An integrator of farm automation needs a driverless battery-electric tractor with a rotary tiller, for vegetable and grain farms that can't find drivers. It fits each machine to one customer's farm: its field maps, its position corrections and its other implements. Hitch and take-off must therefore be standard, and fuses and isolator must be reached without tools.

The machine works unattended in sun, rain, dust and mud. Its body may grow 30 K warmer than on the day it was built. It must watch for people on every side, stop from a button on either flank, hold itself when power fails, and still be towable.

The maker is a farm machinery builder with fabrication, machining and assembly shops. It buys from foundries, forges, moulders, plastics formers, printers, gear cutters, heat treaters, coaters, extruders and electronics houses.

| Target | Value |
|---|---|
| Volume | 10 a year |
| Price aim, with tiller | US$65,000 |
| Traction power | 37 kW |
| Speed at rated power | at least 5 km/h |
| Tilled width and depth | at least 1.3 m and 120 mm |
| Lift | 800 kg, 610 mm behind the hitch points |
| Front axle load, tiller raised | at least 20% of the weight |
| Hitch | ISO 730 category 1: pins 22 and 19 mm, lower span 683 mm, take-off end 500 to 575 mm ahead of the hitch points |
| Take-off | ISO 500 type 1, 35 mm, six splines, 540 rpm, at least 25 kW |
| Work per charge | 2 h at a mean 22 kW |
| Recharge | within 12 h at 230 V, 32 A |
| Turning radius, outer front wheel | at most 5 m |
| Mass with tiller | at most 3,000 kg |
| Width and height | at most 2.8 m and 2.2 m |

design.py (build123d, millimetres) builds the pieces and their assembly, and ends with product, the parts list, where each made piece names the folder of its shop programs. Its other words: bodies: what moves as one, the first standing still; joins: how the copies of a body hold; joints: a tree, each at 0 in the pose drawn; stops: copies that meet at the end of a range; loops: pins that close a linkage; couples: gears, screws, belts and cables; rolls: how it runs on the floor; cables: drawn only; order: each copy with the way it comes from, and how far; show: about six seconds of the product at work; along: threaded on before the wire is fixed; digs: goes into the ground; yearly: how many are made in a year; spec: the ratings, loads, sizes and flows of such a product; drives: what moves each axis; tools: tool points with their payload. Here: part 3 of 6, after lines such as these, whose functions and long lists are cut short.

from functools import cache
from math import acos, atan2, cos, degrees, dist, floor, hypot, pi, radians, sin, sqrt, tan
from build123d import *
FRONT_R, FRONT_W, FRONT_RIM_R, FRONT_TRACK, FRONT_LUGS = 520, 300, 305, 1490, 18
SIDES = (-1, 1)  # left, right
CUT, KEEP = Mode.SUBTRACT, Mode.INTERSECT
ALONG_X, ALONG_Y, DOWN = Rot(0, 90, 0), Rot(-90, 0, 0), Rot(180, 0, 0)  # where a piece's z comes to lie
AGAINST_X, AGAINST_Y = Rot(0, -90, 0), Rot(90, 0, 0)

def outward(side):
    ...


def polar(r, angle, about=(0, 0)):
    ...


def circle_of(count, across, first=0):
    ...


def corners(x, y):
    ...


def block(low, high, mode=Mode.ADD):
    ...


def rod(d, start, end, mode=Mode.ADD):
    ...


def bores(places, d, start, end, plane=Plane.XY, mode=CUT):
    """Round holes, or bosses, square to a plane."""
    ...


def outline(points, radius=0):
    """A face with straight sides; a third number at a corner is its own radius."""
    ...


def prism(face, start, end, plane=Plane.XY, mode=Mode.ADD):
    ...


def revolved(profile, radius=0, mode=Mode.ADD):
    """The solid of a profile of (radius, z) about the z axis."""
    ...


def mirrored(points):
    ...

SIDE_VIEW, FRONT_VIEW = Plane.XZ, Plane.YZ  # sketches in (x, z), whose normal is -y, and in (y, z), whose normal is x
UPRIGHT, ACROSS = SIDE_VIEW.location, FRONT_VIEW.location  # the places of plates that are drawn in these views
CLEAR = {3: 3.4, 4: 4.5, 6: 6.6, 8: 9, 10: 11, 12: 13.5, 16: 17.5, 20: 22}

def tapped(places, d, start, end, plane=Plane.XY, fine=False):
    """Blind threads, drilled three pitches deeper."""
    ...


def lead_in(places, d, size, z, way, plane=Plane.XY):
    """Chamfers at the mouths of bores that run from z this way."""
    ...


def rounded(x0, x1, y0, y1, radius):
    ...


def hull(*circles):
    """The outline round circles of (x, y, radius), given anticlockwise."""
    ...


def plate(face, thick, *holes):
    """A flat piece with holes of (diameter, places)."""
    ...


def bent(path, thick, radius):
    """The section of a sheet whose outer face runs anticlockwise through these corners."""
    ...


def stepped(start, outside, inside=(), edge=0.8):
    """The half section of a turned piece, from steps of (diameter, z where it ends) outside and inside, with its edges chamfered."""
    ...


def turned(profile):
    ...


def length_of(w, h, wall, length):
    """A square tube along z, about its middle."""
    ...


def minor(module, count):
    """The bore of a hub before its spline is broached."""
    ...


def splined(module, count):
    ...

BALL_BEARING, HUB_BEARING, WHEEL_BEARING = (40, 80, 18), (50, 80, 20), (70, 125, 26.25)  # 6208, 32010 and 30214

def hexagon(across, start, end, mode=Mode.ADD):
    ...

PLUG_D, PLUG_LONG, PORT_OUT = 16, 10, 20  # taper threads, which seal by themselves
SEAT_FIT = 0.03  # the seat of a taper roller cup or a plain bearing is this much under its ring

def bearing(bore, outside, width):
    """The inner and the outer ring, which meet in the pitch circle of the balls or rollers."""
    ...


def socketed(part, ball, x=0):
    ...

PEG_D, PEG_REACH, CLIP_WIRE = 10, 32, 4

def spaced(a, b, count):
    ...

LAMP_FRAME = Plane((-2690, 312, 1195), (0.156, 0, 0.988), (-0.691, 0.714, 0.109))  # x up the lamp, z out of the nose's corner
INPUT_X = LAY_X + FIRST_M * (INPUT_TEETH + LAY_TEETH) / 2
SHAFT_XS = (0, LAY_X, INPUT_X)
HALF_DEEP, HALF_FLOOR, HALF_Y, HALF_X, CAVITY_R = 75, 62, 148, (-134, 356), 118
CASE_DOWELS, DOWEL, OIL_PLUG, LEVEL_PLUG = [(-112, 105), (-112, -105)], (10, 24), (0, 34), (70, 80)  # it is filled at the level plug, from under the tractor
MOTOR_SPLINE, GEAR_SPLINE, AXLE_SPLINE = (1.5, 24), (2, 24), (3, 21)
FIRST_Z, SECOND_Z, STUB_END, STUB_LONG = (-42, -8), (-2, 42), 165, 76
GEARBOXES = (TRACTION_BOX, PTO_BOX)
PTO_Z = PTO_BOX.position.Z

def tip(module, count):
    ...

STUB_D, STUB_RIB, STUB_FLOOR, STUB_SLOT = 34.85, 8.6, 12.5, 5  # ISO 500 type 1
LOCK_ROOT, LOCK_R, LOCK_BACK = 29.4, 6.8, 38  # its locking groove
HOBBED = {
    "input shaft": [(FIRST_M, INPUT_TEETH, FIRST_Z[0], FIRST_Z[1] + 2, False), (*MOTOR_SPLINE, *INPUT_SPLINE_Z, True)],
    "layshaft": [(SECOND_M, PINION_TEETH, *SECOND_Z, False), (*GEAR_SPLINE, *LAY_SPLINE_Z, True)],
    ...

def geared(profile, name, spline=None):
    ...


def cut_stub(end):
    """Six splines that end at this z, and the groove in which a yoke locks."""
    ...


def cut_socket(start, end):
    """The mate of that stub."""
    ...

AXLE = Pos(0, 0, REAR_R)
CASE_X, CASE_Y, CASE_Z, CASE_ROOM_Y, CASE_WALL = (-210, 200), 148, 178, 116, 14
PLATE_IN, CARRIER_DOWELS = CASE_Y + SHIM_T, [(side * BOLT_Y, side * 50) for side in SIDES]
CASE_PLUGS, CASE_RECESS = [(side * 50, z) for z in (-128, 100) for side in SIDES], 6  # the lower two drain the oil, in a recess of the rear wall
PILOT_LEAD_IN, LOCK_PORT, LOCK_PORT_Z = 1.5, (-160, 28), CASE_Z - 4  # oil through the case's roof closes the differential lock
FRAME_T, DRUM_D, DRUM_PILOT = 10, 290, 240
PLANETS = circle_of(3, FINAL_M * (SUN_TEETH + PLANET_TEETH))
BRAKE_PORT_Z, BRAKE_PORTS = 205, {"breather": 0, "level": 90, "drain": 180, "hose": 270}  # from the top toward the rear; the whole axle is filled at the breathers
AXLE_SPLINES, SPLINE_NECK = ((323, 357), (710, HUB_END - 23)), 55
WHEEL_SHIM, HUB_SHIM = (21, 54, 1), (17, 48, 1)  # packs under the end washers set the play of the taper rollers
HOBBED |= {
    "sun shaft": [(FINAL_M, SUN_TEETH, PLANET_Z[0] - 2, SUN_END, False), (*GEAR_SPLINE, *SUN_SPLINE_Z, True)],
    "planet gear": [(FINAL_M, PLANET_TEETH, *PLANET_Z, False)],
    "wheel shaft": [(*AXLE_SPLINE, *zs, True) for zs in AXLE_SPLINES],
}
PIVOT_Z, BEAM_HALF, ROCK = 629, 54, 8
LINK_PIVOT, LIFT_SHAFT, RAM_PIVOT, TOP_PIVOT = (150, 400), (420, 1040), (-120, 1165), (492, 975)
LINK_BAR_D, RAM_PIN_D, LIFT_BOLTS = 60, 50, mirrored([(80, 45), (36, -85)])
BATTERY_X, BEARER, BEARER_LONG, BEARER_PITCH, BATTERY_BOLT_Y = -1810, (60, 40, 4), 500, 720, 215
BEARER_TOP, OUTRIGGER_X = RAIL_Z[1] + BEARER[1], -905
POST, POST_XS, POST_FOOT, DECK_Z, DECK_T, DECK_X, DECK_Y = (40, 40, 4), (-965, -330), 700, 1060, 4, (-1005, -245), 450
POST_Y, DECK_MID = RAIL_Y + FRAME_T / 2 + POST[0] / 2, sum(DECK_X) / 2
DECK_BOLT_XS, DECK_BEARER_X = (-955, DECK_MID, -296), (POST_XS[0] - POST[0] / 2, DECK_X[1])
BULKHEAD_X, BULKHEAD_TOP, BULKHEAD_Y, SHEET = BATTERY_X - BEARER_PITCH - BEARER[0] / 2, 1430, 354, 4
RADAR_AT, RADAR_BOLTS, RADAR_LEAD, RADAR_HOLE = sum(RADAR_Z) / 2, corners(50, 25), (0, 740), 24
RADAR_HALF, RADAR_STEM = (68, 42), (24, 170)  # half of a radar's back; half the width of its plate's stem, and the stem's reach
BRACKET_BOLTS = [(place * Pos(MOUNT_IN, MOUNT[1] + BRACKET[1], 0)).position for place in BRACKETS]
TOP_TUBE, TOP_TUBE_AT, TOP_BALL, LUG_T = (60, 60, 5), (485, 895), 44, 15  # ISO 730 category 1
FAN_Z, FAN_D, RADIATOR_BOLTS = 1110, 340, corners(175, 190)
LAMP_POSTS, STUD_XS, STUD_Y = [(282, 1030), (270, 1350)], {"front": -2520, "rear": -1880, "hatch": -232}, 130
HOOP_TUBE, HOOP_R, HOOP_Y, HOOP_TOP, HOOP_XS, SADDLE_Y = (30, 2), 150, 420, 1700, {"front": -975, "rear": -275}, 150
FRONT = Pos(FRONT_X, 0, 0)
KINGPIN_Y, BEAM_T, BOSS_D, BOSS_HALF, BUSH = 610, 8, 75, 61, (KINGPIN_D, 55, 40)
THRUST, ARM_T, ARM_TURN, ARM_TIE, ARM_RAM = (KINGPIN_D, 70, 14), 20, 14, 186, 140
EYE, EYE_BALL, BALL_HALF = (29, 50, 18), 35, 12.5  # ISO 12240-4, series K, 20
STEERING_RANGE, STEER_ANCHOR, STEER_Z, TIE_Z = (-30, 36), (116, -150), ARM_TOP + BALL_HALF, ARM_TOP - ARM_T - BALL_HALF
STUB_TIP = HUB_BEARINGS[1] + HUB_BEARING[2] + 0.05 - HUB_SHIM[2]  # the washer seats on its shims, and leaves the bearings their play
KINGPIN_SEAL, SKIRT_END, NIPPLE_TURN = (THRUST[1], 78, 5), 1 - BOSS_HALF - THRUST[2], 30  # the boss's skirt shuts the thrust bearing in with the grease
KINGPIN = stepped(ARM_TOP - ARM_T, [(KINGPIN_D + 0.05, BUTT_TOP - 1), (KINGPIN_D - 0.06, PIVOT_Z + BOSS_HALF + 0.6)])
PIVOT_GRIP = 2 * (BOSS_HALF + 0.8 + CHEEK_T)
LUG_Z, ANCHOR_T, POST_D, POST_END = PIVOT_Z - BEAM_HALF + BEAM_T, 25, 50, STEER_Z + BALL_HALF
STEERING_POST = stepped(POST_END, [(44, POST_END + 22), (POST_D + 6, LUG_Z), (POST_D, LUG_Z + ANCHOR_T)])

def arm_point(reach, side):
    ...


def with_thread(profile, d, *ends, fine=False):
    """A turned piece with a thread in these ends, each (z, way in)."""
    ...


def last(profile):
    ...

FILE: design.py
def make_steering_post():
    return with_thread(STEERING_POST, 20, (POST_END, 1))


ROD_END_REACH, ROD_END_LONG, TIE_D = 54, 78, 32  # toe-in is set by half turns of a rod end
TIE_LONG = 2 * (arm_point(ARM_TIE, 1)[1] - ROD_END_REACH)
TIE_ROD = stepped(-TIE_LONG / 2, [(TIE_D, TIE_LONG / 2)], edge=0)


def make_tie_rod():
    return with_thread(TIE_ROD, 20, (-TIE_LONG / 2, 1), (TIE_LONG / 2, -1), fine=True)


def eye(bore, outside, wide, x=0):
    bores([(x, 0)], outside, -wide / 2, wide / 2, mode=Mode.ADD)
    bores([(x, 0)], bore, -wide, wide)


def rod_end():
    with BuildPart() as end:
        rod(16, (0, 0, 0), (30, 0, 0))
        rod(19.9, (30, 0, 0), (ROD_END_LONG, 0, 0))
        eye(*EYE)
    return socketed(end.part, EYE_BALL)


def ports(bore, travel, eyes):
    """Where the hoses meet a cylinder, at both ends of its stroke."""
    first = eyes[0][1] / 2 + 12
    return [(x + 8, bore * 0.6 + 14, 0) for x in (first, first + sum(travel) + 0.6 * bore)]


def cylinder(bore, travel, eyes, rod_d, centres):
    """Barrel and rod along x, with the eyes of (bore, outside, width) about z; travel is how far the rod goes in and out."""
    piston, (first, end) = 0.6 * bore, (x - 8 for x, _, _ in ports(bore, travel, eyes))
    at = first + travel[0]
    with BuildPart() as barrel:
        rod(bore * 1.2, (first - 10, 0, 0), (end + 50, 0, 0))
        rod(eyes[0][2] * 0.9 if eyes[0][2] < bore else bore * 0.8, (0, 0, 0), (first, 0, 0))
        eye(*eyes[0])
        for port in ports(bore, travel, eyes):
            rod(22, (port[0], 0, 0), port)
        rod(bore, (first, 0, 0), (end, 0, 0), CUT)
        rod(rod_d + 0.06, (first, 0, 0), (end + 50, 0, 0), CUT)
    with BuildPart() as ram:
        rod(bore - 0.06, (at, 0, 0), (at + piston, 0, 0))
        rod(rod_d, (at, 0, 0), (centres, 0, 0))
        eye(*eyes[1], centres)
    return barrel.part, ram.part


def toward(start, end):
    return degrees(atan2(end[1] - start[1], end[0] - start[0]))


def strokes(anchor, pivot, point, turns):
    """How far a cylinder between anchor and point goes in and out as the point swings about the pivot."""
    spans = [dist(anchor, polar(dist(pivot, point), toward(pivot, point) + turn, pivot)) - dist(anchor, point) for turn in turns]
    return -min(spans), max(spans)


STEER_EYE = arm_point(ARM_RAM, -1)
STEER_TRAVEL = [t + 0.5 for t in strokes(STEER_ANCHOR, (0, -KINGPIN_Y), STEER_EYE, STEERING_RANGE)]
STEER_RAM = FRONT * Pos(*STEER_ANCHOR, STEER_Z) * Rot(0, 0, toward(STEER_ANCHOR, STEER_EYE))
STEER_CYLINDER = (45, STEER_TRAVEL, [EYE] * 2)


def steering_cylinder():
    centres = dist(STEER_ANCHOR, STEER_EYE)
    return [socketed(part, EYE_BALL, x) for part, x in zip(cylinder(*STEER_CYLINDER, 22, centres), (0, centres))]


# ---------------------------------------------------------------- three-point linkage, ISO 730 category 1; points are (x, z)
HITCH_POINT, MAST_POINT, HITCH_SPAN, BALL_W, LINK_T = (1000, 545), (1000, 1005), 683, 35, 20
LINK_Y, LINK_LONG, LINK_SLOPE = (HITCH_SPAN + BALL_W) / 2, dist(LINK_PIVOT, HITCH_POINT), toward(LINK_PIVOT, HITCH_POINT)
ROD_ALONG, LIFT_ARM, ARM_SLOPE, CRANK, CRANK_SLOPE, LIFT_RANGE = 460, 230, -21, 140, 73, (-28, 57)
ROD_FOOT, ROD_HEAD, CRANK_PIN = polar(ROD_ALONG, LINK_SLOPE, LINK_PIVOT), polar(LIFT_ARM, ARM_SLOPE, LIFT_SHAFT), polar(CRANK, CRANK_SLOPE, LIFT_SHAFT)
LINK_IN, LINK_OUT, RAM_EYE_W, RAM_FOOT_W, FORK_W = LINK_Y - LINK_T / 2, LINK_Y + LINK_T / 2, 50, 120, 44
PLATE_OUT, FLANGE_T = PLATE_IN + FRAME_T, 15
LIFT_BALL, LIFT_RING, LIFT_BEARING_Y = (70, 92, 49), (84, 105, 40), PLATE_OUT + 25  # GE 70 of ISO 12240-1: they line themselves up on the welded frame
LINK_BALL, STABILISER_Y, STABILISER_PIN = (50, 66, BALL_W), 478, (680, 36)  # the pin: along the link, and out from its face
FLOAT, BOARD_FLOAT = 0.8, 2  # side play where cut or welded parts swing, and over the trailing board's whole width
CLAMP_ROOM = 1.5  # a shaft ends this far short of its end washer
BAR_END, LIFT_SHOULDER = STABILISER_Y + BALL_W / 2 - CLAMP_ROOM, LIFT_BEARING_Y - LIFT_BALL[2] / 2  # each end bolt clamps all that sits on its shaft
LINK_BAR = stepped(-BAR_END, [(LINK_BALL[0] - 0.05, -HITCH_SPAN / 2), (LINK_BAR_D, HITCH_SPAN / 2), (LINK_BALL[0] - 0.05, BAR_END)])
LINK_SPACER = (60.3, 4.5, STABILISER_Y - LINK_Y - BALL_W)
LIFT_SPLINE_Z = (LINK_IN - 6, LINK_OUT - CLAMP_ROOM)
LIFT_BAR = stepped(-LIFT_SPLINE_Z[1], [(tip(*AXLE_SPLINE), -LIFT_SPLINE_Z[0]), (SPLINE_NECK, 23 - LIFT_SPLINE_Z[0]), (LIFT_BALL[0] - 0.02, -LIFT_SHOULDER), (80, LIFT_SHOULDER), (LIFT_BALL[0] - 0.02, LIFT_SPLINE_Z[0] - 23), (SPLINE_NECK, LIFT_SPLINE_Z[0]), (tip(*AXLE_SPLINE), LIFT_SPLINE_Z[1])])
LIFT_TUBE = (80, 4.5, LINK_IN - LIFT_SHOULDER - LIFT_BALL[2])
LIFT_FLANGE = stepped(PLATE_OUT, [(226, PLATE_OUT + FLANGE_T), (128, PLATE_OUT + 52)], [(LIFT_RING[1] - SEAT_FIT, LIFT_BEARING_Y + LIFT_RING[2] / 2 + FLOAT), (96, PLATE_OUT + 52)])
RAM_PIN = stepped(-10, [(65, 0), (RAM_PIN_D - 0.1, 2 * PLATE_OUT - 0.5)])
RAM_SPACER = (60.3, 4.5, PLATE_IN - RAM_FOOT_W / 2 - 1)
HOBBED["lift shaft"] = [(*AXLE_SPLINE, *sorted(side * z for z in LIFT_SPLINE_Z), True) for side in SIDES]
RAM_TRAVEL = [t + 0.5 for t in strokes(RAM_PIVOT, LIFT_SHAFT, CRANK_PIN, LIFT_RANGE)]
LIFT_CYLINDER = (90, RAM_TRAVEL, [(RAM_PIN_D, 76, RAM_FOOT_W), (30.1, 64, RAM_EYE_W)])
LIFT_VENT, LIFT_FEED = ports(*LIFT_CYLINDER)  # oil on the rod side lifts; the piston side breathes into the tank


def lying(start, end, y=0.0):
    """The place of a piece that runs along its x from start toward end."""
    return Pos(start[0], y, start[1]) * UPRIGHT * Rot(0, 0, toward(start, end))


def across(point, y, side=1):
    """The place of a pin or bolt whose head looks to this side."""
    return Pos(point[0], y, point[1]) * outward(side)


def make_link_bar():
    return with_thread(LINK_BAR, 20, (-BAR_END, 1), (BAR_END, -1))


LINK_HEEL = (60, 36)  # where the front eye is welded on, and half the link's height there


def make_lower_link():
    x, half = LINK_HEEL
    return plate(outline([(x, -half), (ROD_ALONG, -44, 400), (LINK_LONG - 50, -24), (LINK_LONG - 50, 24), (ROD_ALONG, 44, 400), (x, half)]), LINK_T, (22.4, [(ROD_ALONG, 0)]))


def link_eye():
    x, half = LINK_HEEL
    with BuildPart() as end:
        block((0, -half, -LINK_T / 2), (x, half, LINK_T / 2))
        eye(61, 104, 28)
    return socketed(end.part, LINK_BALL[1])


def make_link_spacer():
    return spacer(*LINK_SPACER)


def make_stabiliser_lug():
    out = STABILISER_PIN[1]
    return plate(outline(mirrored([(60, -out), (24, 28, 24)])), LINK_T, (22.4, [(0, 0)]))


STABILISER_ENDS = (0, STABILISER_Y), (STABILISER_PIN[0], LINK_OUT + STABILISER_PIN[1])  # in the plane of the links


def stabiliser():
    """A turnbuckle that braces its link against side forces. Both swing about the link bar, so it stays taut at any height."""
    long = dist(*STABILISER_ENDS)
    with BuildPart() as strut:
        prism(hull((0, 0, 45), (75, 0, 16)), -11, 11, SIDE_VIEW)
        bores([(0, 0)], 63, -11, 11, SIDE_VIEW)
        rod(24, (70, 0, 0), (long - 120, 0, 0))
        rod(36, (190, 0, 0), (long - 240, 0, 0))
        clevis(long, -1)
    return socketed(strut.part, LINK_BALL[1])


def ball_end():
    with BuildPart() as end:
        block((-50, -24, -LINK_T / 2), (0, 24, LINK_T / 2))
        revolved([(0, -BALL_W / 2), (15, -BALL_W / 2), (22, -LINK_T / 2), (38, -LINK_T / 2), (38, LINK_T / 2), (22, LINK_T / 2), (15, BALL_W / 2), (0, BALL_W / 2)])
        bores([(0, 0)], 22.4, -BALL_W, BALL_W)
    return end.part


def make_lift_shaft():
    with BuildPart() as shaft:
        add(geared(LIFT_BAR, "lift shaft"))
        for side in SIDES:
            tapped([(0, 0)], 20, side * LIFT_SPLINE_Z[1], side * (LIFT_SPLINE_Z[1] - 36))
    return shaft.part


def make_lift_crank():
    return plate(hull((0, 0, 60), (CRANK, 0, 36)), LINK_T, (80.4, [(0, 0)]), (30.4, [(CRANK, 0)]), (PEG_D, [(CRANK - PEG_REACH, 0)]))


def lift_arm_blank():
    return plate(hull((0, 0, 60), (LIFT_ARM, 0, 30)), LINK_T, (minor(*AXLE_SPLINE), [(0, 0)]), (22.4, [(LIFT_ARM, 0)]))


def make_lift_arm():
    with BuildPart() as arm:
        add(lift_arm_blank())
        prism(splined(*AXLE_SPLINE), 0, LINK_T, mode=CUT)
    return arm.part


def make_lift_tube():
    return spacer(*LIFT_TUBE)


def make_lift_flange():
    with BuildPart() as flange:
        revolved(LIFT_FLANGE)
        bores(LIFT_BOLTS, CLEAR[20], PLATE_OUT, PLATE_OUT + FLANGE_T)
    return flange.part


def lift_bearing_ring():
    bore, outside, wide = LIFT_RING
    return socketed(turned(stepped(-wide / 2, [(outside, wide / 2)], [(bore, wide / 2)])), LIFT_BALL[1])


def make_ram_pin():
    return with_thread(RAM_PIN, 20, (last(RAM_PIN), -1))


def spacer(d, wall, long):
    return turned(stepped(0, [(d, long)], [(d - 2 * wall, long)], 0))


def make_ram_spacer():
    return spacer(*RAM_SPACER)

def lift_cylinder():
    return cylinder(*LIFT_CYLINDER, 40, dist(RAM_PIVOT, CRANK_PIN))


def clevis(at, way):
    prism(hull((at, 0, 24), (at + way * 116, 0, 16)), -FORK_W / 2, FORK_W / 2)
    prism(rounded(at - way * 30, at + way * 108, -30, 30, 0), -LINK_T / 2 - 0.5, LINK_T / 2 + 0.5, mode=CUT)
    bores([(at, 0)], 22.1, -FORK_W, FORK_W)
    bores([(at + way * PEG_REACH, 0)], PEG_D, -FORK_W, FORK_W)


def lift_rod():
    """Screwed right in, for the tiller. Screwed out by 100, it lets the hitch points down to the 200 above the ground of ISO 730."""
    long = dist(ROD_HEAD, ROD_FOOT)
    with BuildPart() as strut:
        rod(24, (120, 0, 0), (long - 120, 0, 0))
        rod(38, (136, 0, 0), (long - 136, 0, 0))
        clevis(0, 1)
        clevis(long, -1)
    return strut.part


def top_link():
    long = dist(TOP_PIVOT, MAST_POINT)
    with BuildPart() as link:
        rod(26, (0, 0, 0), (long, 0, 0))
        add(turned([(0, 110), (17, 110), (21, 160), (21, long - 160), (17, long - 110), (0, long - 110)]).moved(ALONG_X))
        rod(10, (long / 2, 0, -70), (long / 2, 0, 70))
        for x in (0, long):
            bores([(x, 0)], 56, -12, 12, mode=Mode.ADD)
            eye(19.3, 32, TOP_BALL, x)
    return link.part


# ---------------------------------------------------------------- rotary tiller
TILLER_X, ROTOR_Z, TINE_R, HOOD_Z, HOOD_T, TILLER_BEAM, BEAM_PITCH, FRAME_Y = 1555, 225, 225, 500, 3, (70, 70, 4), 560, 762
HOOD_X = (TILLER_X - BEAM_PITCH / 2 - 35, TILLER_X + BEAM_PITCH / 2 + 35)
END_T, SIDE_T, GUARD_T, CHEEK_Z = 8, 10, 4, 370
SIDE_Y = FRAME_Y + END_T
CHEEK_BOLTS, ROTOR_BOLTS = [(TILLER_X + k * 165, CHEEK_Z + 28) for k in (-1, 0, 1)], circle_of(6, 124)
SADDLE_T, LEG_HALF, HEAD_BOLTS = 10, (92, 50), [(TILLER_X + x, y) for x, y in corners(120, 108)]
HEAD_Z = HOOD_Z + HOOD_T + SADDLE_T
MAST_X, MAST_T, MAST_LEG_T, BRACE_ENDS = (1050, 1134), 10, 12, ((1168, 1020), (1462, 861))
MAST_IN, LUG_IN = TOP_BALL / 2 + FLOAT, LINK_Y - BALL_W / 2 - FLOAT - LUG_T
BRACE_Y, BRACE_SPACER = MAST_IN + MAST_T + END_T, (25, 4, 2 * MAST_IN)
TILLER_RATIO, DISC_YS, TINE_DISC_T, TINE_T, TINE_BOLTS = 2.25, spaced(142, 634, 3), 12, 7, ((56, -14), (112, -14))
TINE_REACH = (DISC_YS[1] - DISC_YS[0] - TINE_DISC_T) / 2  # the cuts of neighbours meet
BOARD_TOP, BOARD_FOOT, BOARD_PIVOT, BOARD_SWING, STAY_Y, STAY_T = (1878, 416), (1975, 130), (1846, 395), 28, 390, 5
INSERT_Y = SIDE_Y - 26  # the outer face of the rotor's bearing, which an end washer clamps on the shaft
ROTOR_SPLINE, ROTOR_SPLINE_Z = (2.5, 21), (8, 46)
ROTOR_SHAFT = stepped(ROTOR_SPLINE_Z[0], [(tip(*ROTOR_SPLINE), ROTOR_SPLINE_Z[1]), (46, 68), (60, INSERT_Y - BALL_BEARING[2]), (BALL_BEARING[0] - 0.02, INSERT_Y - 0.5)])
HOBBED["rotor shaft"] = [(*ROTOR_SPLINE, *ROTOR_SPLINE_Z, True)]


def make_tiller_beam():
    return length_of(*TILLER_BEAM, 2 * FRAME_Y)


def leg_slot(clear):
    return rounded(TILLER_X - LEG_HALF[0] - clear, TILLER_X + LEG_HALF[0] + clear, -LEG_HALF[1] - 10 - clear, LEG_HALF[1] + 10 + clear, 8)


def make_hood():
    return plate(rounded(*HOOD_X, -FRAME_Y, FRAME_Y, 0) - leg_slot(6), HOOD_T, (CLEAR[16], HEAD_BOLTS))


def make_gearbox_saddle():
    return plate(rounded(HOOD_X[0] + 12, HOOD_X[1] - 12, -135, 135, 20) - leg_slot(2), SADDLE_T, (CLEAR[16], HEAD_BOLTS))


def make_end_plate():
    return plate(rounded(HOOD_X[0] - 4, HOOD_X[1] + 4, CHEEK_Z + 3, HOOD_Z + 6, 10), END_T, (CLEAR[16], CHEEK_BOLTS), (CLEAR[12], [BOARD_PIVOT]))


def make_side_cheek():
    x0, x1, top = HOOD_X[0] - 8, HOOD_X[1] + 8, HOOD_Z + 11
    return plate(outline([(x0, CHEEK_Z), (x1, CHEEK_Z), (x1, top), (x0 + 45, top), (x0, top - 32)], 10), GUARD_T, (CLEAR[16], CHEEK_BOLTS))


def make_side_plate():
    edge = outline([(TILLER_X + x, z, r) for x, z, r in mirrored([(-200, CHEEK_Z + 60, 10), (-192, CHEEK_Z, 40), (-52, ROTOR_Z - 84, 66)])])
    return plate(edge, SIDE_T, (CLEAR[16], CHEEK_BOLTS), (CLEAR[12], [(TILLER_X + x, ROTOR_Z + z) for x, z in ROTOR_BOLTS]))


def make_hitch_lug():
    x, z = HITCH_POINT
    top = HOOD_Z + HOOD_T
    return plate(outline([(x - 36, z + 36, 34), (x - 36, z - 40, 34), (HOOD_X[0], HOOD_Z - 66), (HOOD_X[0], top), (HOOD_X[0] + 110, top), (HOOD_X[0] + 110, top + 18, 10), (x + 130, z + 44, 100)]), LUG_T, (22.4, [HITCH_POINT]), (PEG_D, [(x + PEG_REACH, z)]))


MAST_OUT = MAST_IN + MAST_T + MAST_LEG_T
MAST_PATH = [(LUG_IN, 505), (LUG_IN, 680), (MAST_OUT, 950), (MAST_OUT, 1030)]


def make_mast_leg():
    half = (MAST_X[1] - MAST_X[0]) / 2
    with BuildPart() as leg:
        prism(bent(MAST_PATH, MAST_LEG_T, 3 * MAST_LEG_T), -half, half)
    return leg.part


def make_mast_head():
    return plate(hull((*MAST_POINT, 34), (*BRACE_ENDS[0], 30)), MAST_T, (19.3, [MAST_POINT]), (PEG_D, [polar(PEG_REACH, 0, MAST_POINT)]), (CLEAR[16], BRACE_ENDS[:1]))


def make_mast_brace():
    long = dist(*BRACE_ENDS)
    return plate(hull((0, 0, 27), (long, 0, 27)), END_T, (CLEAR[16], [(0, 0), (long, 0)]))


def make_brace_spacer():
    return spacer(*BRACE_SPACER)


HEAD, HEAD_NOSE, STUB_X, DROP = Pos(TILLER_X, 0, PTO_Z), -223, -305, PTO_Z - ROTOR_Z
GUARD_BOLTS, CONE_T = circle_of(4, 100, 45), 3


def tiller_gearbox():
    """About the point where its input meets its upright shaft."""
    foot, lug = HEAD_Z - PTO_Z, (BRACE_ENDS[1][0] - TILLER_X, BRACE_ENDS[1][1] - PTO_Z)
    with BuildPart() as case:
        prism(outline([(-150, foot), (98, foot), (88, 60, 60), (30, 130, 40), (-150, 130, 20)]), -82, 82, SIDE_VIEW)
        prism(rounded(-150, 150, -130, 130, 20), foot, foot + 16)
        prism(outline([(lug[0] - 45, 125), (lug[0] + 60, 125), (lug[0] + 26, lug[1] + 26, 24), (lug[0] - 26, lug[1] + 26, 24)]), -MAST_IN - MAST_T, MAST_IN + MAST_T, SIDE_VIEW)
        prism(hull((0, foot + 95, LEG_HALF[0]), (0, -DROP, LEG_HALF[0] - 2)), -LEG_HALF[1], LEG_HALF[1], SIDE_VIEW)
        rod(130, (HEAD_NOSE, 0, 0), (-140, 0, 0))
        bores([(0, 0)], 150, -94, 94, SIDE_VIEW, Mode.ADD)
        bores([(0, 0)], 90, -104, 104, SIDE_VIEW, Mode.ADD)
        prism(rounded(-152, 24, -86, 86, 20), 122, 134)  # the top cover
        for place in circle_of(6, 122):
            prism(Pos(place) * outline(circle_of(6, 18)), -101, 101, SIDE_VIEW)
        for x, y in corners(68, 66):
            prism(Pos(x - 64, y) * outline(circle_of(6, 18)), 134, 141)
        tapped(GUARD_BOLTS, 8, HEAD_NOSE, HEAD_NOSE + 16, FRONT_VIEW)
        block((-66, -66, -66), (66, 66, 66), CUT)
        bores([(0, -DROP)], 164, -42, 42, SIDE_VIEW)
        bores([(0, -DROP)], 70, -60, 60, SIDE_VIEW)
        rod(45, (HEAD_NOSE, 0, 0), (0, 0, 0), CUT)
        bores([(0, 0)], 45, -DROP, 0)
        bores([(x - TILLER_X, y) for x, y in HEAD_BOLTS], CLEAR[16], foot, foot + 16)
        bores([lug], CLEAR[16], -60, 60, SIDE_VIEW)
    return case.part


def tiller_input():
    """z points forward."""
    with BuildPart() as shaft:
        revolved([(0, 35), (34.6, 35), (59.6, 60), (59.6, 65.8), (22.47, 65.8), (22.47, 0.2 - HEAD_NOSE), (STUB_D / 2, 0.2 - HEAD_NOSE), (STUB_D / 2, -STUB_X), (0, -STUB_X)])
        cut_stub(-STUB_X)
    return shaft.part


def tiller_upright():
    cone = lambda s: (s / TILLER_RATIO - 0.3, s - DROP)
    return turned([(0, -35), (34.6, -35), (59.6, -60), (59.6, -65.8), (22.47, -65.8), (22.47, 74 - DROP), cone(74), cone(50), (0, 50 - DROP)])


def tiller_output():
    cone, bore = lambda s: (s, s / TILLER_RATIO + 0.3), minor(*ROTOR_SPLINE) / 2
    with BuildPart() as sleeve:
        revolved([(bore, -52), (34.97, -52), (34.97, -41.8), (46, -41.8), (46, cone(50)[1]), cone(50), cone(74), (74, 41.8), (34.97, 41.8), (34.97, 52), (bore, 52)])
        prism(splined(*ROTOR_SPLINE), -52, 52, mode=CUT)
    return sleeve.part


def make_rotor_shaft():
    with BuildPart() as shaft:
        add(geared(ROTOR_SHAFT, "rotor shaft"))
        tapped([(0, 0)], 16, last(ROTOR_SHAFT), last(ROTOR_SHAFT) - 1.8 * 16)
    return shaft.part


# A share breaks the strip of soil that the tines can't reach under the gearbox
SHARE_TIP, SHARE_SLOPE, SHARE_T, SHARE_BOLTS, LEG_FOOT = (1200, 10), 35, 8, [(95, 0), (140, 0)], 30
SHARE = Pos(SHARE_TIP[0], 0, SHARE_TIP[1]) * Rot(0, -SHARE_SLOPE, 0)  # x up the share, z out of its face
SUNK_HEAD = (22.4, 6.2)  # ISO 10642, M10


def make_share_leg():
    foot = lambda along, out=0: tuple((SHARE * Pos(along, 0, out)).position)[::2]
    x, z = HOOD_X[0] + TILLER_BEAM[0], HOOD_Z - TILLER_BEAM[1]
    edge = [foot(35), (*foot(205), 20), (1350, 225, 100), (x - 62, z), (x, z), (x, HOOD_Z), (x + 40, HOOD_Z), (1428, 225, 150), (*foot(265, -LEG_FOOT), 50), (*foot(70, -LEG_FOOT), 10)]
    with BuildPart() as leg:
        prism(outline(edge), 0, LINK_T)
        for along, _ in SHARE_BOLTS:
            rod(CLEAR[10], (*foot(along, 1), LINK_T / 2), (*foot(along, -LEG_FOOT - 1), LINK_T / 2), CUT)
    return leg.part


def share():
    half = LEG_HALF[1] + 4
    with BuildPart() as blade:
        prism(outline([(0, 0, 6), (90, -half, 10), (175, -half, 10), (175, half, 10), (90, half, 10)]), 0, SHARE_T)
        prism(outline([(0, 0), (40, SHARE_T), (0, SHARE_T)]), -half, half, SIDE_VIEW, CUT)
        bores(SHARE_BOLTS, CLEAR[10], 0, SHARE_T)
        lead_in(SHARE_BOLTS, 10, SUNK_HEAD[1], SHARE_T, -1)
    return blade.part


def sunk_screw(d, length):
    with BuildPart() as body:
        revolved([(0, -length), (d / 2, -length), (d / 2, -SUNK_HEAD[1]), (SUNK_HEAD[0] / 2, 0), (0, 0)])
        hexagon(0.6 * d, -4, 0, CUT)
    return body.part


def quarter(point, k):
    return polar(hypot(*point), toward((0, 0), point) + 90 * k)


def make_tine_disc():
    return plate(Face(Wire.make_circle(132)), TINE_DISC_T, (60.4, [(0, 0)]), (12.5, [quarter(p, k) for p in TINE_BOLTS for k in range(4)]))


@cache
def tine(hand):
    """An L blade that is bolted to the face z = 0, and bent away from it."""
    def section(x, y, z, slope, wide, bevel):
        out = Vector(-sin(radians(slope)), 0, cos(radians(slope)))
        points = [(wide / 2, 0), (wide / 2, TINE_T), (bevel - wide / 2, TINE_T), (-wide / 2, 1 if bevel > 1 else TINE_T - 1), (-wide / 2, 0)]
        return [(p.X, p.Y, p.Z * hand) for a, b in points for p in [Vector(x, y + a, z) + out * b]]

    reach = sqrt(TINE_R**2 - 92**2)
    ribs = [section(*row) for row in ((40, -14, 0, 0, 34, 1), (126, -14, 0, 0, 34, 1), (150, 6, 0, 0, 46, 14), (reach - 34, 36, 0, 0, 52, 14), (reach - 9, 52, 11, 45, 52, 14), (reach, 62, 34, 85, 50, 14), (reach, 70, TINE_REACH, 90, 44, 14))]
    facets = [f for a, b in zip(ribs, ribs[1:]) for k in range(5) for f in ((a[k - 1], a[k], b[k]), (a[k - 1], b[k], b[k - 1]))]
    with BuildPart() as blade:
        add(Solid(Shell([Face(Wire.make_polygon(f)) for f in (ribs[0], *facets, ribs[-1])])).fix())
        bores(TINE_BOLTS, 12.5, -10, 10)
    return blade.part


def rotor_bearing():
    """Housing and insert, from the side plate inward."""
    inner, _ = bearing(*BALL_BEARING)
    with BuildPart() as housing:
        revolved(stepped(0, [(148, 18), (96, 46)], [(62, 26), (BALL_BEARING[1], 44), (62, 46)]))
        add(bearing(*BALL_BEARING)[1].moved(Pos(0, 0, 26)))
        bores(ROTOR_BOLTS, 12, 0, 18)
    return housing.part, inner


BOARD_SLOPE, BOARD_LONG = toward(BOARD_TOP, BOARD_FOOT), dist(BOARD_TOP, BOARD_FOOT)
BOARD = Plane((BOARD_TOP[0], 0, BOARD_TOP[1]), (0, -1, 0), (BOARD_FOOT[0] - BOARD_TOP[0], 0, BOARD_FOOT[1] - BOARD_TOP[1]))  # y toward the rotor, z down the board
BOARD_HOLE = BOARD.to_local_coords(Vector(BOARD_PIVOT[0], 0, BOARD_PIVOT[1]))


def make_trailing_board():
    """It hangs on its stays, and swings up over a stone."""
    half, ear = FRAME_Y - BOARD_FLOAT / 2, -14
    with BuildPart() as board:
        prism(bent([(-half, 150), (-half, 0), (half, 0), (half, 150)], HOOD_T, HOOD_T), ear, BOARD_LONG)
        prism(outline([(-1, 0), (-1, BOARD_LONG), (50, BOARD_LONG, 10), (140, 60, 20), (140, ear, 10), (16, ear, 12), (16, 0)]), -FRAME_Y, FRAME_Y, FRONT_VIEW, KEEP)
        bores([(BOARD_HOLE.Y, BOARD_HOLE.Z)], PIVOT_BUSHES["board"][1] + 0.3, -FRAME_Y, FRAME_Y, FRONT_VIEW)
    return board.part


PIVOT_BUSHES, BUSH_COLLAR = {"board": (12.5, 18, HOOD_T + BOARD_FLOAT), "stay": (10.5, 14, STAY_T + FLOAT)}, 3  # bore, across, long: the bolt clamps the bush and leaves the plate free


def pivot_bush_profile(which):
    bore, d, long = PIVOT_BUSHES[which]
    return [(bore / 2, 0), *stepped(0, [(d, long), (d + 10, long + BUSH_COLLAR)], edge=0.5)[:-2], (bore / 2, long + BUSH_COLLAR)]


def make_pivot_bush(which):
    return turned(pivot_bush_profile(which))


STAY_REACH = 50  # the stays pass the hood's edge with the board swung right up


def make_stay_lug():
    return plate(outline([(0, -20), (STAY_REACH + 16, -16, 15), (STAY_REACH + 16, 16, 15), (0, 20)]), END_T, (CLEAR[10], [(STAY_REACH, 0)]))


STAY_LUGS = [((HOOD_X[1], HOOD_Z - 32), 0), (polar(BOARD_LONG * 0.68, BOARD_SLOPE, BOARD_TOP), BOARD_SLOPE + 90)]  # foot, and the way it stands out
STAY_ENDS = [polar(STAY_REACH, way, foot) for foot, way in STAY_LUGS]


def make_stay():
    long, r = dist(*STAY_ENDS), PIVOT_BUSHES["stay"][1] / 2 + 0.15
    slip, _ = strokes(STAY_ENDS[0], BOARD_PIVOT, STAY_ENDS[1], (0, BOARD_SWING))
    with BuildPart() as stay:
        prism(hull((-55, 0, 5), (long, 0, 5)), 0, STAY_T)
        prism(hull((0, 0, 13), (slip, 0, 13)), 0, STAY_T)
        bores([(long, 0)], 26, 0, STAY_T, mode=Mode.ADD)
        prism(hull((0.15, 0, r), (slip - 0.15, 0, r)), 0, STAY_T, mode=CUT)
        bores([(long, 0)], 2 * r, 0, STAY_T)
    return stay.part


# The cardan shaft, each part about its cross with z along the shaft.
CROSS_XS, CROSS_PIN, YOKE_IN, YOKE_OUT = (492, 1198), 22, 31, 43
CARDAN_LONG = CROSS_XS[1] - CROSS_XS[0]
YOKE_Z, YOKE_SCREW_SEAT, GUARD_GROOVE = -52, 20, (80, 90)  # the stub ends at YOKE_Z
YOKE_SCREW = (LOCK_ROOT / 2 + 6.3, YOKE_Z - LOCK_BACK)  # it lies in the stub's groove


def fork(plane, root):
    for side in SIDES:
        prism(hull((0, 0, 18), (0, root, 18)), side * YOKE_IN, side * YOKE_OUT, plane)
    bores([(0, 0)], CROSS_PIN + 0.06, -YOKE_OUT, YOKE_OUT, plane)


def cardan_yoke(hub, side):
    """A screw from this side locks it on the stub; a wide hub holds the overload clutch."""
    with BuildPart() as yoke:
        revolved(stepped(YOKE_Z - STUB_LONG, [(56, YOKE_Z - STUB_LONG + 10), (hub, -66), (2 * YOKE_OUT + 6, YOKE_Z)], edge=2))
        fork(SIDE_VIEW, -44)
        cut_socket(YOKE_Z - STUB_LONG, YOKE_Z)
        bores([YOKE_SCREW], 12, -hub, hub, FRONT_VIEW)
        bores([YOKE_SCREW], 20, side * YOKE_SCREW_SEAT, side * hub, FRONT_VIEW)
    return yoke.part


def cardan_cross():
    with BuildPart() as cross:
        for way in (Vector(1, 0, 0), Vector(0, 1, 0)):
            rod(CROSS_PIN, way * -YOKE_OUT, way * YOKE_OUT)
            rod(CROSS_PIN + 5, way * (0.2 - YOKE_IN), way * (YOKE_IN - 0.2))
    return cross.part


def cardan_half(outer):
    """A square bar slides in a tube."""
    with BuildPart() as half:
        revolved(stepped(-YOKE_Z, [(2 * YOKE_OUT + 6, 66), (74, GUARD_GROOVE[0]), (66, GUARD_GROOVE[1]), (74, 110), (68 if outer else 30, CARDAN_LONG - 195)], edge=2))
        fork(FRONT_VIEW, 44)
        if outer:
            prism(rounded(-17.1, 17.1, -17.1, 17.1, 5), 70, CARDAN_LONG, mode=CUT)
        else:
            prism(rounded(-17, 17, -17, 17, 5), 100, CARDAN_LONG - 195)
    return half.part


def cardan_guard(across):
    """Tube and bell of ISO 5674, which ride in a groove of the shaft."""
    r, end, (near, far) = across / 2, CARDAN_LONG - 225, (GUARD_GROOVE[0] + 0.2, GUARD_GROOVE[1] - 0.2)
    return turned([(78, 0), (78, 48), (50, 92), (50, 114), (r, 114), (r, end), (r - 2, end), (r - 2, 111), (37.5, 111), (37.5, far), (33.1, far), (33.1, near), (54, near), (75.5, 47), (75.5, 0)])


def guard_cone():
    """On the tiller's gearbox, z forward. It overlaps the bell by the 50 of ISO 4254-1; a key reaches the yoke's screw through the hole."""
    cross = TILLER_X + HEAD_NOSE - CROSS_XS[1]
    with BuildPart() as cone:
        revolved([(32, 0), (75, 0), (112, 80), (112, cross + 52), (112 - CONE_T, cross + 52), (112 - CONE_T, 81), (73, CONE_T), (32, CONE_T)])
        bores(GUARD_BOLTS, CLEAR[8], 0, CONE_T)
        bores([(YOKE_SCREW[0], cross + YOKE_SCREW[1])], 24, 60, 120, FRONT_VIEW)
    return cone.part


# ---------------------------------------------------------------- battery, about the middle of its floor, and electrics
BATTERY = Pos(BATTERY_X, 0, BEARER_TOP)
MODULES, MODULE, MODULE_PITCH, MODULE_BOLTS, POLE_Y = range(-3, 4), (184, 464, 398), 190, [(-60, -110), (60, 110)], 170
TRAY_T, TRAY_X, TRAY_Y, TRAY_H, TRAY_LIP = 3, 678, 243, 436, 30
POLE_Z, BAR_T = TRAY_T + MODULE[2] + 8, 4
LID_SCREWS = [(x, side * (TRAY_Y + 19)) for x in spaced(-665, 665, 7) for side in SIDES] + [(side * (TRAY_X + 22), 0) for side in SIDES]
GASKET, LID_SPACER = (7, 3), (6.4, 12, 2)  # the spacers squeeze the foam by a third
LID_TOP, LID_HOLES = TRAY_H + LID_SPACER[2] + TRAY_T, [(-300, y) for y in (-105, 0, 105)]
BUSHING_D, BUSHING_Z, LUG_LONG, LUG_TURN, LUG_D = 25, (-34, 24), 50, -24, 17
VENT_AT, VENT_D, LINER = (480, 0), 40, (2 * TRAY_X - 40, 80, 2)  # the liners lie between the lid and the poles

# Bought units: size, and where they stand. Each is screwed on from below.
UNITS = {
    "Inverter": ((290, 230, 130), [(-455, -285), (-455, 285)]),
    "Hydraulic pack": ((290, 220, 330), [(-455, 0)]),
    "Charger": ((290, 230, 110), [(-795, 285)]),
    "Auxiliary battery": ((278, 175, 190), [(-795, -300)]),
    "Disconnect unit": ((260, 380, 110), [(-520, 0)]),  # its service plug and the fuses lie under the bonnet's lid
    "Fuse box": ((120, 240, 60), [(-190, 0)]),
    "Navigation computer": ((180, 240, 70), [(150, 0)]),
}
ON_DECK, ON_BATTERY = list(UNITS)[:4], list(UNITS)[4:]
CONTROLLER_AT, BOX, BOX_WALL, BOX_FLOOR, PCB, PCB_Z = (-795, 0), (206, 162, 50), 7, 3, (160, 100, 1.6), 10
GLAND_XS, GLAND_Z, BOX_GASKET, BOX_LID_T = spaced(-84, 84, 7), 22, 3, 3  # every lead enters through a gland, and the lid squeezes its gasket by a third
GLAND_WALL, GLAND_NUT = 4, (PLUG_D, 19, 3)
EAR_OUT, EAR_SLEEVE = 18, (CLEAR[6], 12, 6)  # the sleeve takes the bolt's force off the nylon
PCB_HOLES, BOX_EARS, BOX_SCREWS = corners(74, 44), corners(BOX[0] / 2 + EAR_OUT, 36), corners(56, BOX[1] / 2 + 3) + corners(BOX[0] / 2 + 3, 62)


def feet(name):
    long, wide, _ = UNITS[name][0]
    return corners(long / 2 - 20, 50)


def unit_bolts(names):
    return [(x + a, y + b) for name in names for x, y in UNITS[name][1] for a, b in feet(name)]


def module_place(k):
    return Pos(k * MODULE_PITCH, 0, TRAY_T) * Rot(0, 0, 180 * k)


def make_battery_tray():
    with BuildPart() as tray:
        path = [(-TRAY_Y - TRAY_LIP, TRAY_H - TRAY_T), (-TRAY_Y, TRAY_H - TRAY_T), (-TRAY_Y, 0), (TRAY_Y, 0), (TRAY_Y, TRAY_H - TRAY_T), (TRAY_Y + TRAY_LIP, TRAY_H - TRAY_T)]
        prism(bent(path, TRAY_T, TRAY_T), -TRAY_X, TRAY_X, FRONT_VIEW)
        for side in SIDES:  # ears close the corners; the seams beside them are welded full
            prism(rounded(-TRAY_X - TRAY_LIP, TRAY_X + TRAY_LIP, side * (TRAY_Y + TRAY_T), side * (TRAY_Y + TRAY_LIP), 0), TRAY_H - TRAY_T, TRAY_H)
        bores([(k * MODULE_PITCH + x, y) for k in MODULES for x, y in MODULE_BOLTS], CLEAR[8], 0, TRAY_T)
        bores(LID_SCREWS, CLEAR[6], TRAY_H - TRAY_T, TRAY_H)
    return tray.part


def make_battery_end():
    with BuildPart() as end:
        prism(bent([(TRAY_X + TRAY_LIP, TRAY_H), (TRAY_X, TRAY_H), (TRAY_X, 0), (BEARER_PITCH + 24, 0)], SHEET, SHEET), -TRAY_Y, TRAY_Y, SIDE_VIEW)
        bores([(BEARER_PITCH, side * BATTERY_BOLT_Y) for side in SIDES], CLEAR[12], 0, SHEET)
        bores(LID_SCREWS[-1:], CLEAR[6], TRAY_H - SHEET, TRAY_H)
    return end.part


def lid_gasket():
    x, y, (wide, thick) = TRAY_X + 2 * SHEET, TRAY_Y + TRAY_T + 1, GASKET
    return plate(rounded(-x - wide, x + wide, -y - wide, y + wide, 0) - rounded(-x, x, -y, y, 0), thick)


def bushing():
    """A sealed terminal through the lid, whose top is z = 0."""
    return turned(stepped(BUSHING_Z[0], [(BUSHING_D, 0), (36, 5), (28, BUSHING_Z[1])]))


def vent():
    """It evens out the pressure in the case, and bursts open if a cell gasses."""
    return turned(stepped(-12, [(VENT_D, 0), (54, 16)], edge=1.5))


def make_lid_liner():
    long, wide, thick = LINER
    return plate(rounded(-long / 2, long / 2, -wide / 2, wide / 2, 8), thick)


def cable_lug():
    with BuildPart() as lug:
        prism(hull((0, 0, 12), (22, 0, 8)), 0, BAR_T)
        rod(LUG_D - 1, (18, 0, LUG_D / 2), (LUG_LONG, 0, LUG_D / 2))
        bores([(0, 0)], CLEAR[8], 0, BAR_T)
    return lug.part


EARTH_STUD = 18


def earth_stud():
    with BuildPart() as stud:
        revolved(stepped(0, [(16, 6), (8, EARTH_STUD)], edge=0))
        hexagon(13, 6, 13)
    return stud.part


def make_battery_lid():
    edge = rounded(-TRAY_X - TRAY_LIP, TRAY_X + TRAY_LIP, -TRAY_Y - TRAY_LIP, TRAY_Y + TRAY_LIP, 10)
    return plate(edge, TRAY_T, (CLEAR[6], LID_SCREWS + unit_bolts(ON_BATTERY)), (BUSHING_D + 0.5, LID_HOLES), (VENT_D + 0.5, [VENT_AT]))


def make_lid_stand():
    high = BULKHEAD_TOP - BEARER_TOP - LID_TOP
    with BuildPart() as stand:
        prism(bent([(TRAY_Y, 0), (TRAY_Y, high), (-TRAY_Y, high), (-TRAY_Y, 0)], SHEET, SHEET), -25, 25, FRONT_VIEW)
        bores([(0, side * STUD_Y) for side in SIDES], CLEAR[6], high - SHEET, high)
    return stand.part


def battery_module():
    long, wide, high = MODULE
    with BuildPart() as module:
        prism(rounded(-long / 2, long / 2, -wide / 2, wide / 2, 8), 0, high)
        bores([(0, side * POLE_Y) for side in SIDES], 28, high, high + 8, mode=Mode.ADD)
        bores([(0, side * POLE_Y) for side in SIDES], 8, high - 8, high + 8)
        bores(MODULE_BOLTS, 8, 0, 16)
    return module.part


def make_bus_bar():
    return plate(hull((0, 0, 15), (MODULE_PITCH, 0, 15)), BAR_T, (CLEAR[8], [(0, 0), (MODULE_PITCH, 0)]))


PLUG_PITCH, PLUG_H, OIL_PORTS, TANK_H = 42, 18, [(-35, y) for y in spaced(-90, 90, 6)], 270


def plugs(name):
    """The tops of a unit's plugs, from left to right."""
    long, wide, high = UNITS[name][0]
    count, end = (wide - 20) // PLUG_PITCH, 1 if name in ("Disconnect unit", "Auxiliary battery") else -1
    return [(end * (long / 2 - 30), (k - (count - 1) / 2) * PLUG_PITCH, (high / 2 if name == "Hydraulic pack" else high) + PLUG_H) for k in range(count)]


def unit(name):
    """A cast box with cooling ribs, and plugs in its top."""
    long, wide, high = UNITS[name][0]
    with BuildPart() as box:
        if name == "Hydraulic pack":
            prism(rounded(-long / 2, long / 2, -wide / 2, wide / 2, 12), 0, 60)
            bores([(75, 0)], 130, 60, high, mode=Mode.ADD)
            prism(rounded(-70, 0, -wide / 2, wide / 2, 20), 60, TANK_H)
            bores(OIL_PORTS, 20, TANK_H, TANK_H + PLUG_H, mode=Mode.ADD)
            block((-long / 2, -95, 60), (-85, 95, high / 2))
            add(turned(stepped(50, [(36, 640), (52, 670)], edge=2)).moved(Pos(22, -88)))  # the filler neck
            add(turned(stepped(50, [(36, 200), (14, 640), (40, 670)], edge=2)).moved(Pos(22, 88)))  # the hand pump that frees the brakes for towing
        else:
            prism(rounded(-long / 2, long / 2, -wide / 2, wide / 2, 12), 0, high)
            fillet(box.edges().group_by(Axis.Z)[-1], 5)
        if name in ("Inverter", "Charger", "Navigation computer"):
            for x in range(60 - long // 2, long // 2 - 20, 18):
                block((x, -wide, high - 14), (x + 10, wide, high), CUT)
        for x, y, z in plugs(name):
            rod(26, (x, y, z - PLUG_H), (x, y, z))
        bores(feet(name), 6, 0, 12)
    return box.part


def make_deck():
    (x0, x1), lip = DECK_X, 36
    with BuildPart() as deck:
        prism(bent([(x0, lip), (x0, 0), (x1, 0), (x1, lip)], DECK_T, DECK_T), -DECK_Y, DECK_Y, SIDE_VIEW)
        mounts = [(p.X, p.Y) for p in BRACKET_BOLTS[4:]]
        prism(hull(*((x, y, 25) for x, y in mounts)), 0, DECK_T)
        bores(mounts, CLEAR[8], 0, DECK_T)
        bores(unit_bolts(ON_DECK), CLEAR[6], 0, DECK_T)
        bores([(CONTROLLER_AT[0] + x, y) for x, y in BOX_EARS], CLEAR[6], 0, DECK_T)
        bores(DECK_BOLTS, CLEAR[8], 0, DECK_T)
        bores([(x, side * HOOP_Y) for x in HOOP_XS.values() for side in SIDES], 8, 0, DECK_T)
    return deck.part


DECK_BOLTS = [(x, side * POST_Y) for x in DECK_BOLT_XS for side in SIDES]


def box_outline(inset):
    x, y = BOX[0] / 2 - inset, BOX[1] / 2 - inset
    return rounded(-x, x, -y, y, 9 - inset)


def gasket_track(wide):
    return box_outline((BOX_WALL - wide) / 2) - box_outline((BOX_WALL + wide) / 2)


def make_controller_box():
    long, wide, high = BOX
    with BuildPart() as box:
        prism(box_outline(0), 0, high)
        prism(rounded(-long / 2 - EAR_OUT - 11, long / 2 + EAR_OUT + 11, -47, 47, 8), 0, 6)
        bores(BOX_SCREWS, 11, high - 12, high, mode=Mode.ADD)
        prism(box_outline(BOX_WALL), BOX_FLOOR, high, mode=CUT)
        prism(gasket_track(BOX_GASKET + 0.4), high - BOX_GASKET * 2 / 3, high, mode=CUT)
        bores(PCB_HOLES, 8, BOX_FLOOR, PCB_Z, mode=Mode.ADD)
        bores(PCB_HOLES, 4, PCB_Z - 7, PCB_Z)
        bores(BOX_SCREWS, 4, high - 9, high)
        bores(BOX_EARS, EAR_SLEEVE[1], 0, EAR_SLEEVE[2])
        bores([(x, GLAND_Z) for x in GLAND_XS], PLUG_D + 0.3, -wide, wide, SIDE_VIEW)
        for x in GLAND_XS:  # pockets keep the glands' nuts from turning
            prism(Pos(x, GLAND_Z) * outline(circle_of(6, (GLAND_NUT[1] + 0.5) / cos(pi / 6), 30)), GLAND_WALL - wide / 2, wide / 2 - GLAND_WALL, SIDE_VIEW, CUT)
    return box.part


def controller_gasket():
    return plate(gasket_track(BOX_GASKET), BOX_GASKET)


def make_controller_lid():
    return plate(box_outline(-9), BOX_LID_T, (CLEAR[3], BOX_SCREWS))


# Micro-Fit 3.0 headers: x, side, and pins in a row
HEADERS, HEADER_Y = {"supply": (-58, -1, 2), "valves": (34, -1, 6), "lamps": (28, 1, 5), "stops": (-34, -1, 5), "computer": (-40.5, 1, 7), "drives": (-8, 1, 4), "inputs": (-8, -1, 3)}, PCB[1] / 2 - 8.9


def make_controller_board():
    pegs = {(x + way * (1.5 * pins - 3.65) * (pins > 3), side * (HEADER_Y + 4.3)) for x, side, pins in HEADERS.values() for way in SIDES}
    return plate(rounded(-PCB[0] / 2, PCB[0] / 2, -PCB[1] / 2, PCB[1] / 2, 3), PCB[2], (3.2, PCB_HOLES), (3, sorted(pegs)))


def cable_clip(wide):
    """A sleeved strap over cables that run along x."""
    y, high, thick = wide / 2 + 1.5, 24, 1.5
    with BuildPart() as clip:
        prism(bent([(y + 11, thick), (y, thick), (y, high), (-y, high), (-y, thick), (-y - 11, thick)], thick, thick), -8, 8, FRONT_VIEW)
    return clip.part


def radiator():
    """With its fan and coolant pump; z points forward from the bulkhead."""
    with BuildPart() as cooler:
        prism(rounded(-195, 195, -210, 210, 12), 0, 96)
        bores([(0, 0)], FAN_D, 0, 50)
        bores([(0, 0)], 120, 4, 50, mode=Mode.ADD)
        for k in range(7):
            prism(Rot(0, 0, 360 * k / 7) * outline([(50, -18), (164, -42), (164, 30), (50, 18)]), 20, 23)
        for x in range(-170, 170, 20):
            block((x + 5, -180, 60), (x + 15, 180, 96), CUT)
        bores([(0, -238)], 64, 10, 90, mode=Mode.ADD)
        bores(RADIATOR_BOLTS, 6, 0, 14)
    return cooler.part


def radar():
    x, y = RADAR_HALF
    with BuildPart() as sensor:
        prism(rounded(-x, x, -y, y, 10), 0, 44)
        bores(RADAR_BOLTS, 6, 0, 12)
    return sensor.part


@cache
def headlamp_right():
    with BuildPart() as lamp:
        prism(rounded(-235, 225, -38, 42, 14), -74, -34, LAMP_FRAME)
        prism(rounded(104, 110, -38, 42, 0), -34, -22, LAMP_FRAME)  # the wall under the indicator
        for x in spaced(-204, 4, 4):
            add(turned([(0, -14), (8, -14), (24, 0), (0, 0)]).moved(LAMP_FRAME.location * Pos(x, 2, -34)), mode=CUT)
        for y, z in LAMP_POSTS:
            rod(22, (BULKHEAD_X - SHEET, y, z), (-2648 + (z - 1195) * 0.158, y, z))
        bores(LAMP_POSTS, 6, BULKHEAD_X - SHEET - 14, BULKHEAD_X, FRONT_VIEW)
    return lamp.part


# ---------------------------------------------------------------- where the pieces go; of a pair, the left comes first
def rise(z):
    return Pos(0, 0, z)


def at(frames, places, z=0.0, turn=Pos()):
    return [frame * Pos(x, y, z) * turn for frame in frames for x, y in places]


GROUND, CENTRE = [Pos()], [(0, 0)]
HALVES = [box * flip for box in GEARBOXES for flip in (DOWN, Pos())]
SHAFT_SEATS = [(x, 0) for x in SHAFT_XS]
SEALED = [INPUT_X, 0] * len(GEARBOXES)
ENDS = [AXLE * outward(side) for side in SIDES]
PLANET_SEATS = at(ENDS, PLANETS)
BOSSES = [FRONT * Pos(0, side * KINGPIN_Y, PIVOT_Z) * Rot(0, 0, side * NIPPLE_TURN) for side in SIDES] + [FRONT * rise(PIVOT_Z) * ALONG_X]
KINGPINS = [FRONT * Pos(0, side * KINGPIN_Y, 0) for side in SIDES]
STUBS = [pin * rise(FRONT_R) * outward(side) for pin, side in zip(KINGPINS, SIDES)]
TIE_ENDS = [FRONT * Pos(*arm_point(ARM_TIE, side), TIE_Z) * Rot(0, 0, -90 * side) for side in SIDES]
EYE_SEATS = [*TIE_ENDS, STEER_RAM, FRONT * Pos(*STEER_EYE, STEER_Z) * DOWN]

LIFT_ENDS = [across(LIFT_SHAFT, 0, side) * Rot(0, 0, 180 * (side > 0)) for side in SIDES]
BAR_ENDS, LINKS = [across(LINK_PIVOT, 0, side) for side in SIDES], Pos(LINK_PIVOT[0], 0, LINK_PIVOT[1]) * Rot(0, -LINK_SLOPE, 0)
STABILISERS = [LINKS * Pos(0, side * STABILISER_Y, 0) * Rot(0, 0, side * toward(*STABILISER_ENDS)) for side in SIDES]
GEARBOX_PORTS = {end: [half * Pos(x, *OIL_PLUG) * way * rise(-2) for half in HALVES] for end, x, way in zip(("drain", "top"), HALF_X, (AGAINST_X, ALONG_X))}
AXLE_PORTS = {name: [AXLE * Pos(0, side * BRAKE_PORT_Z, 0) * Rot(0, angle, 0) * rise(DRUM_D / 2 - 2) for side in SIDES] for name, angle in BRAKE_PORTS.items()}
OIL_PLUGS = [*GEARBOX_PORTS["drain"], *at([AXLE * ACROSS], CASE_PLUGS, CASE_X[1] - CASE_RECESS - 2), *GEARBOX_PORTS["top"][1::2], *AXLE_PORTS["level"], *AXLE_PORTS["drain"], *at(HALVES, [LEVEL_PLUG], HALF_DEEP - 2)]
HOSE_PORTS = [*AXLE_PORTS["hose"], AXLE * Pos(*LOCK_PORT, LOCK_PORT_Z)]
SMALL_WASHERS = [*(pin * rise(last(KINGPIN)) for pin in KINGPINS), *(stub * rise(STUB_TIP + HUB_SHIM[2]) for stub in STUBS), BOSSES[2] * rise(PIVOT_GRIP / 2)]
LARGE_WASHERS = [*(end * rise(AXLE_SPLINES[0][0] - WHEEL_SHIM[2]) * DOWN for end in ENDS), *(end * rise(AXLE_SPLINES[1][1] + 1) for end in ENDS), *(end * rise(LINK_OUT) for end in LIFT_ENDS), across(RAM_PIVOT, PLATE_OUT), *at(BAR_ENDS, CENTRE, STABILISER_Y + BALL_W / 2)]
PIN_GRIPS = {"Rod pin": (22, FORK_W), "Hitch pin": (22, 2 * (LINK_Y - LUG_IN)), "Top link pin": (19, 2 * (MAST_IN + MAST_T)), "Crank pin": (30, RAM_EYE_W + 2 * (LINK_T + FLOAT))}
ROD_SLOPE = toward(ROD_HEAD, ROD_FOOT)
PIN_AXES = {  # point, side, and the way of the peg
    "Rod pin": [(p, side, ROD_SLOPE + turn) for side in SIDES for p, turn in ((ROD_HEAD, 0), (ROD_FOOT, 180))],
    "Hitch pin": [(HITCH_POINT, side, 0) for side in SIDES],
    "Top link pin": [(TOP_PIVOT, 0, -90), (MAST_POINT, 0, 0)],
    "Crank pin": [(CRANK_PIN, 0, CRANK_SLOPE + 180)],
}
PINS = {name: [lying(p, polar(1, peg, p), side * LINK_Y) * (DOWN if side > 0 else Pos()) * rise(PIN_GRIPS[name][1] / 2) for p, side, peg in axes] for name, axes in PIN_AXES.items()}
PINS["Rod pin"] += at(STABILISERS, [(dist(*STABILISER_ENDS), 0)], FORK_W / 2, Rot(0, 0, 180))
